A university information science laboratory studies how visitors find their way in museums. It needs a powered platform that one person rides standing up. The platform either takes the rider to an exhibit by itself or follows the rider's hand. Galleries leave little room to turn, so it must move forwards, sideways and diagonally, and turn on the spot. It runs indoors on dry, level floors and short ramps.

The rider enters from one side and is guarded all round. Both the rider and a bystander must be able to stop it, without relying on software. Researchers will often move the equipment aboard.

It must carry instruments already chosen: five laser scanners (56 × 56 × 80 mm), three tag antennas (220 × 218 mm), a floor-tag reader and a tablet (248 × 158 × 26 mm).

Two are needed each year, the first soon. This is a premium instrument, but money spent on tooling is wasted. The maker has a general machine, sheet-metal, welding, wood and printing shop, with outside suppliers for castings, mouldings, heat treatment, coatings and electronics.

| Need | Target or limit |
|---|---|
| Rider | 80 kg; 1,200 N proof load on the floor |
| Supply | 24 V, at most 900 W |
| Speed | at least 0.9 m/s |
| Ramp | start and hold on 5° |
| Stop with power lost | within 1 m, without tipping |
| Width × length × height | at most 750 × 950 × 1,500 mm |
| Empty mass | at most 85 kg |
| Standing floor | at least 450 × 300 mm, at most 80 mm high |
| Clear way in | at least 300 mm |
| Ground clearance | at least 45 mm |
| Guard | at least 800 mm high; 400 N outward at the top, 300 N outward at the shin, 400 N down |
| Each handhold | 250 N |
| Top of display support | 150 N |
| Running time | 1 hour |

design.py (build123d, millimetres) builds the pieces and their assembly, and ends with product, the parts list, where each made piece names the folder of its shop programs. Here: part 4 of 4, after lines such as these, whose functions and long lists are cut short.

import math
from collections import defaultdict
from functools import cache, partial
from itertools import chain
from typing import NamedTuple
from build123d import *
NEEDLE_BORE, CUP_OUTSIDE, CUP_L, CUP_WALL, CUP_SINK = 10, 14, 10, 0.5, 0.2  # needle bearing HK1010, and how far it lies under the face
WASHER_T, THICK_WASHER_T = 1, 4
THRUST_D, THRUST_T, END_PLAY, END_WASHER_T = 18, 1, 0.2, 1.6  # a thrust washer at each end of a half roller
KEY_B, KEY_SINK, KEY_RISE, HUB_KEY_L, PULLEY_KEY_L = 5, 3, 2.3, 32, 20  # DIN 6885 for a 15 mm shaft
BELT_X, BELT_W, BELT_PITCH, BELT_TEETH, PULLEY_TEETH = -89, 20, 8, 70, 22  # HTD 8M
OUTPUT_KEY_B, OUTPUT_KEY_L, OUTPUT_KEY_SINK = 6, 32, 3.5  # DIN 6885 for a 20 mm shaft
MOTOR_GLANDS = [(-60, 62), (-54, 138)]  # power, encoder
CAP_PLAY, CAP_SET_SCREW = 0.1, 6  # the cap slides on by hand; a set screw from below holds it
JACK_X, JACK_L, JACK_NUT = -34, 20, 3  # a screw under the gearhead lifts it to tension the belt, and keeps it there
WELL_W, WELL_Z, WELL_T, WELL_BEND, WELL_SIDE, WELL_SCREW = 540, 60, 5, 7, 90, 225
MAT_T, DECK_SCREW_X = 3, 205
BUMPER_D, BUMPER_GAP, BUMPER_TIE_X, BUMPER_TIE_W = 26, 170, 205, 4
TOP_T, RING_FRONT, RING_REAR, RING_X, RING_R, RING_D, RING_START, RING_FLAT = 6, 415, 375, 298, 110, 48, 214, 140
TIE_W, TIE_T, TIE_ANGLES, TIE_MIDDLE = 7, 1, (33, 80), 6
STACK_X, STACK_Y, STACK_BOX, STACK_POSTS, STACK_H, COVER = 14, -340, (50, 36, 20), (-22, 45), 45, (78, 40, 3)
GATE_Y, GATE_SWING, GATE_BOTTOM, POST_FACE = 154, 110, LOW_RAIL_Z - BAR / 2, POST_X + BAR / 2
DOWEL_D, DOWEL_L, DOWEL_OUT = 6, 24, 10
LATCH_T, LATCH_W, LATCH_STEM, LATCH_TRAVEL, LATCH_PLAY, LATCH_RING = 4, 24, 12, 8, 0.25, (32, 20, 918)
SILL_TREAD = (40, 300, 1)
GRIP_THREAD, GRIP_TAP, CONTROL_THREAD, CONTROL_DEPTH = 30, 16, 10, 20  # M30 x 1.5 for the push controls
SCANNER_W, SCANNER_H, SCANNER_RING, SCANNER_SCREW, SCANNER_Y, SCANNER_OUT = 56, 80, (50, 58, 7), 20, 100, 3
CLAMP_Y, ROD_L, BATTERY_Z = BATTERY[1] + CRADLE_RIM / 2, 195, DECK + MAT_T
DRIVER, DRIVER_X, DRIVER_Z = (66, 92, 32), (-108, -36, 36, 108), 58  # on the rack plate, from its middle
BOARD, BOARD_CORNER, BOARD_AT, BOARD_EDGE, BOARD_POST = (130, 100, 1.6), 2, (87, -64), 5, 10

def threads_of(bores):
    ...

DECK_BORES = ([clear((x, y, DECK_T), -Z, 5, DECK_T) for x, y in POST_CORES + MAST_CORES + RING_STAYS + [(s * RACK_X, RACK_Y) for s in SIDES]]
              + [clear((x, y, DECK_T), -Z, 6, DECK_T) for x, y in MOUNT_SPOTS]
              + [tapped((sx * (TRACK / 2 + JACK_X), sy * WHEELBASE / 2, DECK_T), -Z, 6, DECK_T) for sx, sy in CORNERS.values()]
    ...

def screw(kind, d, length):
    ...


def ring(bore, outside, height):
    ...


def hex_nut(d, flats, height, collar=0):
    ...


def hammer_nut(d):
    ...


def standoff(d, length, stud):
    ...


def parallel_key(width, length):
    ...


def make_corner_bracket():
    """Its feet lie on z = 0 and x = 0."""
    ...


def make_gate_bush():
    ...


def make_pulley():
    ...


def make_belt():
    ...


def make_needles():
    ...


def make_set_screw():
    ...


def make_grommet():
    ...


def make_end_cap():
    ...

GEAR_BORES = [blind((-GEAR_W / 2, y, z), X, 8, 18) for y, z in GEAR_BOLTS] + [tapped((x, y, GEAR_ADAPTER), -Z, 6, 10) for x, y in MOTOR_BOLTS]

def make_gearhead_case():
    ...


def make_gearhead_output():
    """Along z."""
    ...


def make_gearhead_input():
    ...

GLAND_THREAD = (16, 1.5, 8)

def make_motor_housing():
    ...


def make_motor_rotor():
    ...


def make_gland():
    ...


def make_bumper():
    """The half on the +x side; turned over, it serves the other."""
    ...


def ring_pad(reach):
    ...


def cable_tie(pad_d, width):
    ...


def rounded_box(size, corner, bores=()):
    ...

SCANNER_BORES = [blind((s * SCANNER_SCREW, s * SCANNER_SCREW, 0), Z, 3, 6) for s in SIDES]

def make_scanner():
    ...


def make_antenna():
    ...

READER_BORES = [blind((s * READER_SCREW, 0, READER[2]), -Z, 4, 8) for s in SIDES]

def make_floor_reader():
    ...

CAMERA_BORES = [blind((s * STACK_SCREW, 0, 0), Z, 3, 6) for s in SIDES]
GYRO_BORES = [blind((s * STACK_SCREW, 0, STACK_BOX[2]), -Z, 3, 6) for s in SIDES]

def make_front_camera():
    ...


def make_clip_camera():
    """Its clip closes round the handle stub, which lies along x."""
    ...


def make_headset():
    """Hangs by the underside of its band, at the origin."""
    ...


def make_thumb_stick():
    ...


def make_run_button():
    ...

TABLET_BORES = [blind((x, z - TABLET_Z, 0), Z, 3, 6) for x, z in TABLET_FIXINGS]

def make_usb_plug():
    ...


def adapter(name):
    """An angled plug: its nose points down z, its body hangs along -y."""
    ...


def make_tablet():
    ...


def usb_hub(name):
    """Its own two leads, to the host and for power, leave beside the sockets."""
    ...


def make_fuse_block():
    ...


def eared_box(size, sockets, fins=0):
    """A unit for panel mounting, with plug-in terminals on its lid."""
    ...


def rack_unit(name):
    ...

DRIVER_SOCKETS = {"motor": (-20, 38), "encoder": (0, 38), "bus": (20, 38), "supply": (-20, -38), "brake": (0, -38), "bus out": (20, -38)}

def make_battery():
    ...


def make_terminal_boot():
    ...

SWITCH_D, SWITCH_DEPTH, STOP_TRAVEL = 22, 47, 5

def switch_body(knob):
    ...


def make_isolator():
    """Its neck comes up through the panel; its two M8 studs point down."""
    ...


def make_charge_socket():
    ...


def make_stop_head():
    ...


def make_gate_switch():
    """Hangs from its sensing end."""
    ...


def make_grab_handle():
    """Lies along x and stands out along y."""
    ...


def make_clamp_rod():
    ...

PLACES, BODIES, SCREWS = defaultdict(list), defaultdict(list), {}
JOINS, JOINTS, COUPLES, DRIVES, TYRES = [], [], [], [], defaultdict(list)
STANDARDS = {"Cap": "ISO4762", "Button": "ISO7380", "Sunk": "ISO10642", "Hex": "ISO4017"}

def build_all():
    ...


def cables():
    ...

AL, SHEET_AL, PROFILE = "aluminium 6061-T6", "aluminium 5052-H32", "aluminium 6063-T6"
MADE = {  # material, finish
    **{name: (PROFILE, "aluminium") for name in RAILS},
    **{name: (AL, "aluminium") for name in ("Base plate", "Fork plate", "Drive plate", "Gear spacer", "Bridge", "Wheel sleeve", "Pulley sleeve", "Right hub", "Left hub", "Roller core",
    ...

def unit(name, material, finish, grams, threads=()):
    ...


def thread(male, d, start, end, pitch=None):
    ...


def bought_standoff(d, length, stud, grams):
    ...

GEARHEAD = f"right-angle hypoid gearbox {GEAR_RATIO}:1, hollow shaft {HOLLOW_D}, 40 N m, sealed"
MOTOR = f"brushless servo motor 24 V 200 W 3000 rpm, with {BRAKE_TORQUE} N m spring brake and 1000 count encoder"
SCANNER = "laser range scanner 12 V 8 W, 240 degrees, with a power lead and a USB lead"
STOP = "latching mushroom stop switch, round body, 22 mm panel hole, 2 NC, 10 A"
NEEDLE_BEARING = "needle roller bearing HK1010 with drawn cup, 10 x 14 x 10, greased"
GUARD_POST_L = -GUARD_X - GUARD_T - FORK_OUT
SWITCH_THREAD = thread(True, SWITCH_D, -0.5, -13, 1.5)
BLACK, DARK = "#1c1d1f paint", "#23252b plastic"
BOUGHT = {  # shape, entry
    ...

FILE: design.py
    "Roller bearing needles": (make_needles, unit(NEEDLE_BEARING, "bearing steel 100Cr6", "bright steel", 1.85)),
    "Thrust washer": (lambda: ring(NEEDLE_BORE + 0.1, THRUST_D, THRUST_T), unit("self-lubricating plastic thrust washer 10 x 18 x 1", "acetal (POM)", "#3a3a3c plastic", 0.25)),
    "Large washer M6": (lambda: ring(6.4, THRUST_D, END_WASHER_T), unit("large or penny washer ISO7093 M6, 18 x 1.6, zinc steel", "mild steel", "zinc steel", 2.8)),
    **{f"Slot nut M{d}": (lambda d=d: hammer_nut(d), unit(f"hammer nut for profile 20, slot 6, M{d}, steel", "mild steel", "zinc steel", 1.2, [thread(False, d, 1.3, -3.1)])) for d in (4, 5)},
    "Corner bracket": (make_corner_bracket, unit("die-cast corner bracket 20 x 20 for profile, slot 6", "aluminium A380", "aluminium", 7)),
    "Thick washer M10": (lambda: ring(10.5, 25, THICK_WASHER_T), unit("thick washer DIN 7349 M10, 25 x 4", "mild steel", "zinc steel", 12.7)),
    "Thick washer M8": (lambda: ring(8.4, 23, THICK_WASHER_T), unit("thick washer DIN 6340 M8, 23 x 4, hardened", "steel C45", "blackened steel", 11.3)),
    "Large washer M5": (lambda: ring(5.3, 15, WASHER_T), unit("large or penny washer ISO7093 M5, 15 x 1, zinc steel", "mild steel", "zinc steel", 1.2)),
    "Lock nut M5": (lambda: hex_nut(5, 8, 4.7, 1.5), {"bought": "ISO7040 M5"}),
    "Lock nut M10": (lambda: hex_nut(10, 16, 8.4, 3), {"bought": "ISO7040 M10"}),
    "Lock nut M6": (lambda: hex_nut(6, 10, 5.2, 1.8), {"bought": "ISO7040 M6"}),
    "Nut M6": (lambda: hex_nut(6, 10, 5.2), {"bought": "ISO4032 M6"}),
    "Thin nut M6": (lambda: hex_nut(6, 10, JACK_NUT), {"bought": "ISO4035 M6"}),
    "Clamp rod": (make_clamp_rod, {"bought": f"ROD M6x{ROD_L}"}),
    "Dowel": (lambda: ring(0, DOWEL_D, DOWEL_L), unit(f"hardened dowel pin {DOWEL_D} m6 x {DOWEL_L}, steel, ISO 8734", "hardened steel, 60 HRC", "ground steel", 5.3)),
    **{name: (lambda b=b, length=length: parallel_key(b, length), unit(f"parallel key DIN6885 A {b} x {b} x {length}, steel C45", "steel C45", "bright steel", round(b * b * length * 0.0075, 1)))
       for name, b, length in (("Hub key", KEY_B, HUB_KEY_L), ("Pulley key", KEY_B, PULLEY_KEY_L), ("Output key", OUTPUT_KEY_B, OUTPUT_KEY_L))},
    "Guard standoff": (lambda: standoff(5, GUARD_POST_L, 8), bought_standoff(5, GUARD_POST_L, 8, 24)),
    "Cover standoff": (lambda: standoff(4, STACK_H, 6), bought_standoff(4, STACK_H, 6, 14)),
    "Board standoff": (lambda: standoff(3, BOARD_POST, 5), bought_standoff(3, BOARD_POST, 5, 2)),
    "Gate bush": (make_gate_bush, unit("flanged sintered bush 6 x 10 x 10, flange 14 x 2", "sintered bronze", "bronze", 4.3)),
    "Pulley": (make_pulley, unit(f"timing pulley HTD 8M, {PULLEY_TEETH} teeth, 20 mm belt, bore 15, keyway", "aluminium 6061", "aluminium", 135)),
    "Belt": (make_belt, {**unit(f"timing belt round-tooth 8 mm, 20 wide, endless, 560 long, {BELT_TEETH} teeth", "rubber", "black rubber", 62), "flexible": True}),
    "Set screw M3x6": (make_set_screw, {"bought": f"ISO4026 M3x{CAP_SET_SCREW}"}),
    "Grommet": (make_grommet, unit("push-in rubber grommet for a 25 mm hole, 25 x 19, 6 mm panel", "rubber", "black rubber", 3.5)),
    "End cap": (make_end_cap, unit("end cap for profile 20 x 20, with ribbed peg", "PA6", "black plastic", 1.5)),
    "Gearhead case": (make_gearhead_case, unit(GEARHEAD, "aluminium A380", BLACK, 2300, threads_of(GEAR_BORES))),
    "Gearhead output": (make_gearhead_output, unit(GEARHEAD, "steel", "bright steel", 800)),
    "Gearhead input": (make_gearhead_input, unit(GEARHEAD, "steel", "bright steel", 350)),
    "Motor housing": (make_motor_housing, unit(MOTOR, "aluminium A380", BLACK, 2100, [
        {"male": False, "d": GLAND_THREAD[0], "pitch": GLAND_THREAD[1], "from": [x, 0, z], "to": [x + GLAND_THREAD[2] + 1, 0, z]} for x, z in MOTOR_GLANDS])),
    "Motor rotor": (make_motor_rotor, unit(MOTOR, "steel", "bright steel", 700)),
    "Cable gland": (make_gland, unit("cable gland M16 x 1.5, cable 4.5 to 10 mm, nylon, IP68", "PA6", "#b9bcc4 plastic", 6, [thread(True, GLAND_THREAD[0], 0, -GLAND_THREAD[2], GLAND_THREAD[1])])),
    "Bumper": (make_bumper, unit(f"slit foam edge guard {BUMPER_D} mm, from the roll", "foam", "#f0e9cf plastic", 50)),

    "Front ring pad": (lambda: ring_pad(RING_FRONT), unit(f"slit foam edge guard {RING_D} mm, from the roll, 904 long", "foam", "#b4b2a6 plastic", 110)),
    "Rear ring pad": (lambda: ring_pad(RING_REAR), unit(f"slit foam edge guard {RING_D} mm, from the roll, 824 long", "foam", "#b4b2a6 plastic", 100)),
    "Cable tie": (lambda: cable_tie(RING_D, TIE_W), {**unit("cable tie 200 x 7, nylon", "PA6", "#e6e6de plastic", 2), "flexible": True}),
    "Bumper tie": (lambda: cable_tie(BUMPER_D, BUMPER_TIE_W), {**unit("cable tie 140 x 4, nylon", "PA6", "#e6e6de plastic", 0.7), "flexible": True}),
    "Scanner": (make_scanner, unit(SCANNER, "PC", DARK, 200, threads_of(SCANNER_BORES))),
    "Scanner collar": (lambda: ring(SCANNER_RING[0] - 6, SCANNER_RING[0] + 2, SCANNER_RING[2]), unit(SCANNER, "PC", "#f0641e plastic", 6)),
    "Antenna": (make_antenna, unit("radio tag reader with panel antenna, 5 V 2 W, USB", "ABS", "#e4e1d6 plastic", 520)),
    "Floor reader": (make_floor_reader, unit("floor tag reader 5 V 1 W, USB", "ABS", DARK, 180, threads_of(READER_BORES))),
    "Front camera": (make_front_camera, unit("camera 5 V 1.5 W, USB", "aluminium", "#2a3044 paint", 60, threads_of(CAMERA_BORES))),
    "Gyro": (lambda: rounded_box(STACK_BOX, 2, GYRO_BORES), unit("gyro and inertial sensor 5 V 0.4 W, USB", "aluminium", "#2a3044 paint", 55, threads_of(GYRO_BORES))),
    "Clip camera": (make_clip_camera, unit("camera with clip for a 22 mm bar, 5 V 1 W, USB", "ABS", DARK, 90)),
    "Mast hub": (lambda: usb_hub("Mast hub"), unit("USB 3 hub, 4 ports, fed by its host, with fixed lead", "ABS", "#b9a29a plastic", 45)),
    "Nose hub": (lambda: usb_hub("Nose hub"), unit("industrial USB hub, 4 ports of 5 V, supply 12 V, with fixed lead", "ABS", DARK, 45)),
    "Rack hub": (lambda: usb_hub("Rack hub"), unit("industrial USB hub, 7 ports of 5 V, supply 12 V, with fixed lead", "ABS", DARK, 75)),
    "USB plug": (make_usb_plug, unit("moulded USB-A plug of a unit's own lead", "PVC", "#8e8f8c plastic", 7)),
    "Fuse block": (make_fuse_block, unit("fused distribution block 12 V, one feed and 7 two-pole outlets of 2 A", "PBT-GF30 V0", "grey plastic", 70)),
    "Headset": (make_headset, unit("wireless headset for the spoken guide", "ABS", DARK, 140)),
    "Thumb stick": (make_thumb_stick, unit("thumb stick, 3 axes, 5 V, outputs 0.5 to 4.5 V, body threaded M30 x 1.5", "ABS", "white plastic", 30, [thread(True, GRIP_THREAD, 0, -CONTROL_THREAD)])),
    "Run button": (make_run_button, unit("hold-to-run push button 24 V, body threaded M30 x 1.5", "ABS", DARK, 18, [thread(True, GRIP_THREAD, 0, -CONTROL_THREAD)])),
    "Tablet": (make_tablet, unit("tablet computer 10 inch, 12 V 25 W, wireless", "ABS", DARK, 1100, threads_of(TABLET_BORES))),
    "Power adapter": (lambda: adapter("Power adapter"), unit("tablet power plug, 12 V 3 A", "ABS", "#5a6258 plastic", 15)),
    "Serial adapter": (lambda: adapter("Serial adapter"), unit("USB to serial adapter, isolated", "ABS", DARK, 30)),
    "Servo driver": (lambda: eared_box(DRIVER, DRIVER_SOCKETS.values(), 6), unit("brushless servo driver 24 V 12 A, 25 A peak, RS-485, with a settable limit on supply current and terminals that pass the brake's supply on", "aluminium", BLACK, 260)),
    "Converter": (lambda: rack_unit("Converter"), unit("DC converter 24 V to 12 V 10 A, fused outputs", "aluminium", "aluminium", 150)),
    "Contactor": (lambda: rack_unit("Contactor"), unit("DC contactor 100 A, one pole, coil 24 V 5 W", "PBT-GF30 V0", DARK, 220)),
    "Main fuse": (lambda: rack_unit("Main fuse"), unit("fuse box with return bar, 32 V, 60 A main fuse, 10 A charging fuse and 2 A brake fuse", "PBT-GF30 V0", "#8c1f1a plastic", 90)),
    "Branch fuses": (lambda: rack_unit("Branch fuses"), unit("mini blade fuse box with two feeds and return bar, 32 V, 4 x 20 A and 2 x 10 A", "PBT-GF30 V0", DARK, 90)),
    "Terminal boot": (make_terminal_boot, unit("insulating boot for a battery terminal and its ring lug", "rubber", "black rubber", 2)),
    "Charge socket": (make_charge_socket, unit("charging socket for an outside 24 V 4 A lead-battery charger, 3 pins, 10 A, 22 mm panel hole", "PA6", DARK, 25, [SWITCH_THREAD])),
    "Battery": (make_battery, unit("sealed lead battery 12 V 20 Ah, M5 terminals", "ABS", DARK, 5900)),
    "Stop body": (lambda: switch_body(False), unit(STOP, "PA6", "yellow plastic", 42, [SWITCH_THREAD])),
    "Stop head": (make_stop_head, unit(STOP, "PA6", "red plastic", 14)),
    "Isolator": (make_isolator, unit("battery isolator switch 32 V 100 A, two M8 studs, 22 mm panel hole", "PA6", DARK, 90, [thread(True, SWITCH_D, -0.5, 10, 1.5)])),
    "Release switch": (lambda: switch_body(True), unit("rotary switch, round body, 22 mm panel hole, 2 positions, maintained, 1 NO + 1 NC, 10 A", "PA6", DARK, 50, [SWITCH_THREAD])),
    "Switch nut": (lambda: ring(SWITCH_D, 29, 6), unit("panel ring nut M22 x 1.5", "PA6", "grey plastic", 4, [thread(False, SWITCH_D, 0, 6, 1.5)])),
    "Gate switch": (make_gate_switch, unit("inductive proximity switch, block 40 x 16 x 8, end sensing 3 mm, 24 V PNP NO 200 mA", "PBT-GF30 V0", DARK, 15)),
    "Grab handle": (make_grab_handle, unit("grab handle, round bar 18, 202 long, two feet with M5 holes 182 apart, die-cast aluminium", "aluminium A380", BLACK, 175)),
    "Sill tread": (lambda: rounded_box(SILL_TREAD, 4), unit("self-adhesive non-slip tread with mineral grit, 40 x 300 x 1", "PVC", "yellow plastic", 17)),
}


def folder(name):
    return name.lower().replace(" ", "_")


def copies(name):
    """Every copy of a piece, in its place."""
    shape = globals()["make_" + folder(name)]() if name in MADE else screw(*SCREWS[name]) if name in SCREWS else BOUGHT[name][0]()
    return [place * shape for place in PLACES[name]]


if __name__ == "__main__":
    order = build_all()
    assembly = Compound(children=[
        *copies("Side rail"),  # Side rail
        *copies("Cross member"),  # Cross member
        *copies("Bearer"),  # Bearer
        *copies("Post"),  # Post
        *copies("Mast rail"),  # Mast rail
        *copies("Mast rung"),  # Mast rung
        *copies("Display rail"),  # Display rail
        *copies("Head rung"),  # Head rung
        *copies("Sensor bar"),  # Sensor bar
        *copies("Rack rail"),  # Rack rail
        *copies("Rack rung"),  # Rack rung
        *copies("Rack stay"),  # Rack stay
        *copies("Fixed rail"),  # Fixed rail
        *copies("Gate rail"),  # Gate rail
        *copies("Gate stile"),  # Gate stile
        *copies("Ring stay"),  # Ring stay
        *copies("Base plate"),  # Base plate
        *copies("Fork plate"),  # Fork plate
        *copies("Drive plate"),  # Drive plate
        *copies("Gear spacer"),  # Gear spacer
        *copies("Bridge"),  # Bridge
        *copies("Wheel sleeve"),  # Wheel sleeve
        *copies("Pulley sleeve"),  # Pulley sleeve
        *copies("Right hub"),  # Right hub
        *copies("Left hub"),  # Left hub
        *copies("Roller core"),  # Roller core
        *copies("Front top plate"),  # Front top plate
        *copies("Rear top plate"),  # Rear top plate
        *copies("Sensor shelf"),  # Sensor shelf
        *copies("Sensor cover"),  # Sensor cover
        *copies("Scanner perch"),  # Scanner perch
        *copies("Antenna plate"),  # Antenna plate
        *copies("Head plate"),  # Head plate
        *copies("Rack plate"),  # Rack plate
        *copies("Switch plate"),  # Switch plate
        *copies("Hinge arm"),  # Hinge arm
        *copies("Hinge block"),  # Hinge block
        *copies("Handle stub"),  # Handle stub
        *copies("Grip"),  # Grip
        *copies("Roller lug"),  # Roller lug
        *copies("Roller pin"),  # Roller pin
        *copies("Roller tyre"),  # Roller tyre
        *copies("Axle"),  # Axle
        *copies("Output shaft"),  # Output shaft
        *copies("Shaft cap"),  # Shaft cap
        *copies("Belt guard"),  # Belt guard
        *copies("Splice plate"),  # Splice plate
        *copies("Knee gusset"),  # Knee gusset
        *copies("Foot well"),  # Foot well
        *copies("Tablet tray"),  # Tablet tray
        *copies("Tray hanger"),  # Tray hanger
        *copies("Foot mat"),  # Foot mat
        *copies("Battery mat"),  # Battery mat
        *copies("Arm pad"),  # Arm pad
        *copies("Back pad"),  # Back pad
        *copies("Fender"),  # Fender
        *copies("Battery cradle"),  # Battery cradle
        *copies("Battery clamp"),  # Battery clamp
        *copies("Loom clip"),  # Loom clip
        *copies("Controller board"),  # Controller board
        *copies("Latch bar"),  # Latch bar
        *copies("Latch guide"),  # Latch guide
        *copies("Gate catch"),  # Gate catch
        *copies("Stop bracket"),  # Stop bracket
        *copies("Axle bearing inner"),  # Axle bearing inner
        *copies("Axle bearing outer"),  # Axle bearing outer
        *copies("Roller bearing cup"),  # Roller bearing cup
        *copies("Roller bearing needles"),  # Roller bearing needles
        *copies("Thrust washer"),  # Thrust washer
        *copies("Large washer M6"),  # Large washer M6
        *copies("Slot nut M4"),  # Slot nut M4
        *copies("Slot nut M5"),  # Slot nut M5
        *copies("Corner bracket"),  # Corner bracket
        *copies("Thick washer M10"),  # Thick washer M10
        *copies("Thick washer M8"),  # Thick washer M8
        *copies("Large washer M5"),  # Large washer M5
        *copies("Lock nut M5"),  # Lock nut M5
        *copies("Lock nut M10"),  # Lock nut M10
        *copies("Lock nut M6"),  # Lock nut M6
        *copies("Nut M6"),  # Nut M6
        *copies("Thin nut M6"),  # Thin nut M6
        *copies("Clamp rod"),  # Clamp rod
        *copies("Dowel"),  # Dowel
        *copies("Hub key"),  # Hub key
        *copies("Pulley key"),  # Pulley key
        *copies("Output key"),  # Output key
        *copies("Guard standoff"),  # Guard standoff
        *copies("Cover standoff"),  # Cover standoff
        *copies("Board standoff"),  # Board standoff
        *copies("Gate bush"),  # Gate bush
        *copies("Pulley"),  # Pulley
        *copies("Belt"),  # Belt
        *copies("Set screw M3x6"),  # Set screw M3x6
        *copies("Grommet"),  # Grommet
        *copies("End cap"),  # End cap
        *copies("Gearhead case"),  # Gearhead case
        *copies("Gearhead output"),  # Gearhead output
        *copies("Gearhead input"),  # Gearhead input
        *copies("Motor housing"),  # Motor housing
        *copies("Motor rotor"),  # Motor rotor
        *copies("Cable gland"),  # Cable gland
        *copies("Bumper"),  # Bumper
        *copies("Front ring pad"),  # Front ring pad
        *copies("Rear ring pad"),  # Rear ring pad
        *copies("Cable tie"),  # Cable tie
        *copies("Bumper tie"),  # Bumper tie
        *copies("Scanner"),  # Scanner
        *copies("Scanner collar"),  # Scanner collar
        *copies("Antenna"),  # Antenna
        *copies("Floor reader"),  # Floor reader
        *copies("Front camera"),  # Front camera
        *copies("Gyro"),  # Gyro
        *copies("Clip camera"),  # Clip camera
        *copies("Mast hub"),  # Mast hub
        *copies("Nose hub"),  # Nose hub
        *copies("Rack hub"),  # Rack hub
        *copies("USB plug"),  # USB plug
        *copies("Fuse block"),  # Fuse block
        *copies("Headset"),  # Headset
        *copies("Thumb stick"),  # Thumb stick
        *copies("Run button"),  # Run button
        *copies("Tablet"),  # Tablet
        *copies("Power adapter"),  # Power adapter
        *copies("Serial adapter"),  # Serial adapter
        *copies("Servo driver"),  # Servo driver
        *copies("Converter"),  # Converter
        *copies("Contactor"),  # Contactor
        *copies("Main fuse"),  # Main fuse
        *copies("Branch fuses"),  # Branch fuses
        *copies("Terminal boot"),  # Terminal boot
        *copies("Charge socket"),  # Charge socket
        *copies("Battery"),  # Battery
        *copies("Stop body"),  # Stop body
        *copies("Stop head"),  # Stop head
        *copies("Isolator"),  # Isolator
        *copies("Release switch"),  # Release switch
        *copies("Switch nut"),  # Switch nut
        *copies("Gate switch"),  # Gate switch
        *copies("Grab handle"),  # Grab handle
        *copies("Sill tread"),  # Sill tread
        *copies("Button screw M3x5"),  # Button screw M3x5
        *copies("Button screw M3x6"),  # Button screw M3x6
        *copies("Button screw M3x8"),  # Button screw M3x8
        *copies("Button screw M3x10"),  # Button screw M3x10
        *copies("Button screw M4x6"),  # Button screw M4x6
        *copies("Button screw M4x8"),  # Button screw M4x8
        *copies("Button screw M4x10"),  # Button screw M4x10
        *copies("Button screw M4x12"),  # Button screw M4x12
        *copies("Button screw M5x8"),  # Button screw M5x8
        *copies("Button screw M5x10"),  # Button screw M5x10
        *copies("Button screw M5x12"),  # Button screw M5x12
        *copies("Button screw M5x20"),  # Button screw M5x20
        *copies("Button screw M5x25"),  # Button screw M5x25
        *copies("Button screw M5x30"),  # Button screw M5x30
        *copies("Button screw M5x35"),  # Button screw M5x35
        *copies("Button screw M5x40"),  # Button screw M5x40
        *copies("Button screw M6x10"),  # Button screw M6x10
        *copies("Button screw M6x16"),  # Button screw M6x16
        *copies("Cap screw M3x20"),  # Cap screw M3x20
        *copies("Cap screw M4x45"),  # Cap screw M4x45
        *copies("Cap screw M5x20"),  # Cap screw M5x20
        *copies("Cap screw M5x55"),  # Cap screw M5x55
        *copies("Cap screw M5x60"),  # Cap screw M5x60
        *copies("Cap screw M6x20"),  # Cap screw M6x20
        *copies("Cap screw M6x30"),  # Cap screw M6x30
        *copies("Cap screw M8x20"),  # Cap screw M8x20
        *copies("Hex screw M5x8"),  # Hex screw M5x8
        *copies("Hex screw M6x20"),  # Hex screw M6x20
        *copies("Hex screw M8x45"),  # Hex screw M8x45
        *copies("Sunk screw M3x10"),  # Sunk screw M3x10
        *copies("Sunk screw M4x8"),  # Sunk screw M4x8
        *copies("Sunk screw M4x12"),  # Sunk screw M4x12
        *copies("Sunk screw M5x10"),  # Sunk screw M5x10
        *copies("Sunk screw M5x16"),  # Sunk screw M5x16
        *copies("Sunk screw M5x55"),  # Sunk screw M5x55
    ])
    product = {
        "name": "Rideable omnidirectional research platform",
        "yearly": 2,
        "pieces": {**{name: {"folder": folder(name), "material": material, "finish": finish} for name, (material, finish) in MADE.items()},
                   "Base plate": {"folder": "base_plate", "material": AL, "finish": "aluminium", "threads": threads_of(DECK_BORES)},
                   **{name: entry for name, (_, entry) in BOUGHT.items()},
                   **{name: {"bought": f"{STANDARDS[kind]} M{d}x{length}", "finish": "zinc steel"} for name, (kind, d, length) in SCREWS.items()}},
        "bodies": dict(BODIES),
        "joins": JOINS,
        "joints": sorted(JOINTS, key=lambda joint: joint["on"] != "frame"),
        "stops": [{"joint": "gate", "at": 0, "between": ["Latch bar-1", "Post-3"]}, {"joint": "gate", "at": GATE_SWING, "between": ["Hinge arm-2", "Post-4"]},
                  *[{"joint": "latch", "at": at, "between": ["Latch bar-1", "Latch guide-2"]} for at in (0, LATCH_TRAVEL)]],
        "couples": COUPLES,
        "drives": DRIVES,
        "rolls": {"along": [0, -1, 0], "wheels": [[wheel, *tyres] for wheel, tyres in TYRES.items()]},
        "tools": [{"on": "Foot mat-1", "at": [0, 0, WELL_Z + WELL_T + MAT_T], "payload_kg": 80}],
        "carries": [{"on": ["Foot mat-1"], "newtons": 1200}],
        "cables": cables(),
        "order": order,
        "show": [{"move": {"roll": 600}, "seconds": 2}, {"move": {"latch": LATCH_TRAVEL}, "seconds": 0.4}, {"move": {"gate": 100}, "seconds": 1}, {"move": {"gate": 0}, "seconds": 1},
                 {"move": {"latch": 0}, "seconds": 0.4}, {"move": {"roll": 0}, "seconds": 2}],
        "spec": {"grams": 85000,
                 "size": [680, 850, 1360], "volts": 24, "watts": 900,  # for dry floors indoors
                 "loads": [{"on": "Grip-1", "newtons": 250, "way": [0, -1, 0]}, {"on": "Grip-2", "newtons": 250, "way": [0, 0, -1]}, {"on": "Grab handle-1", "newtons": 250, "way": [1, 0, 0]},
                           {"on": "Head rung-1", "newtons": 150, "way": [0, -1, 0]}, {"on": "Gate rail-3", "newtons": 400, "way": [1, 0, 0]},
                           {"on": "Gate rail-1", "newtons": 300, "way": [1, 0, 0]}, {"on": "Rear top plate-1", "newtons": 400, "way": [0, 0, -1]}]},
    }
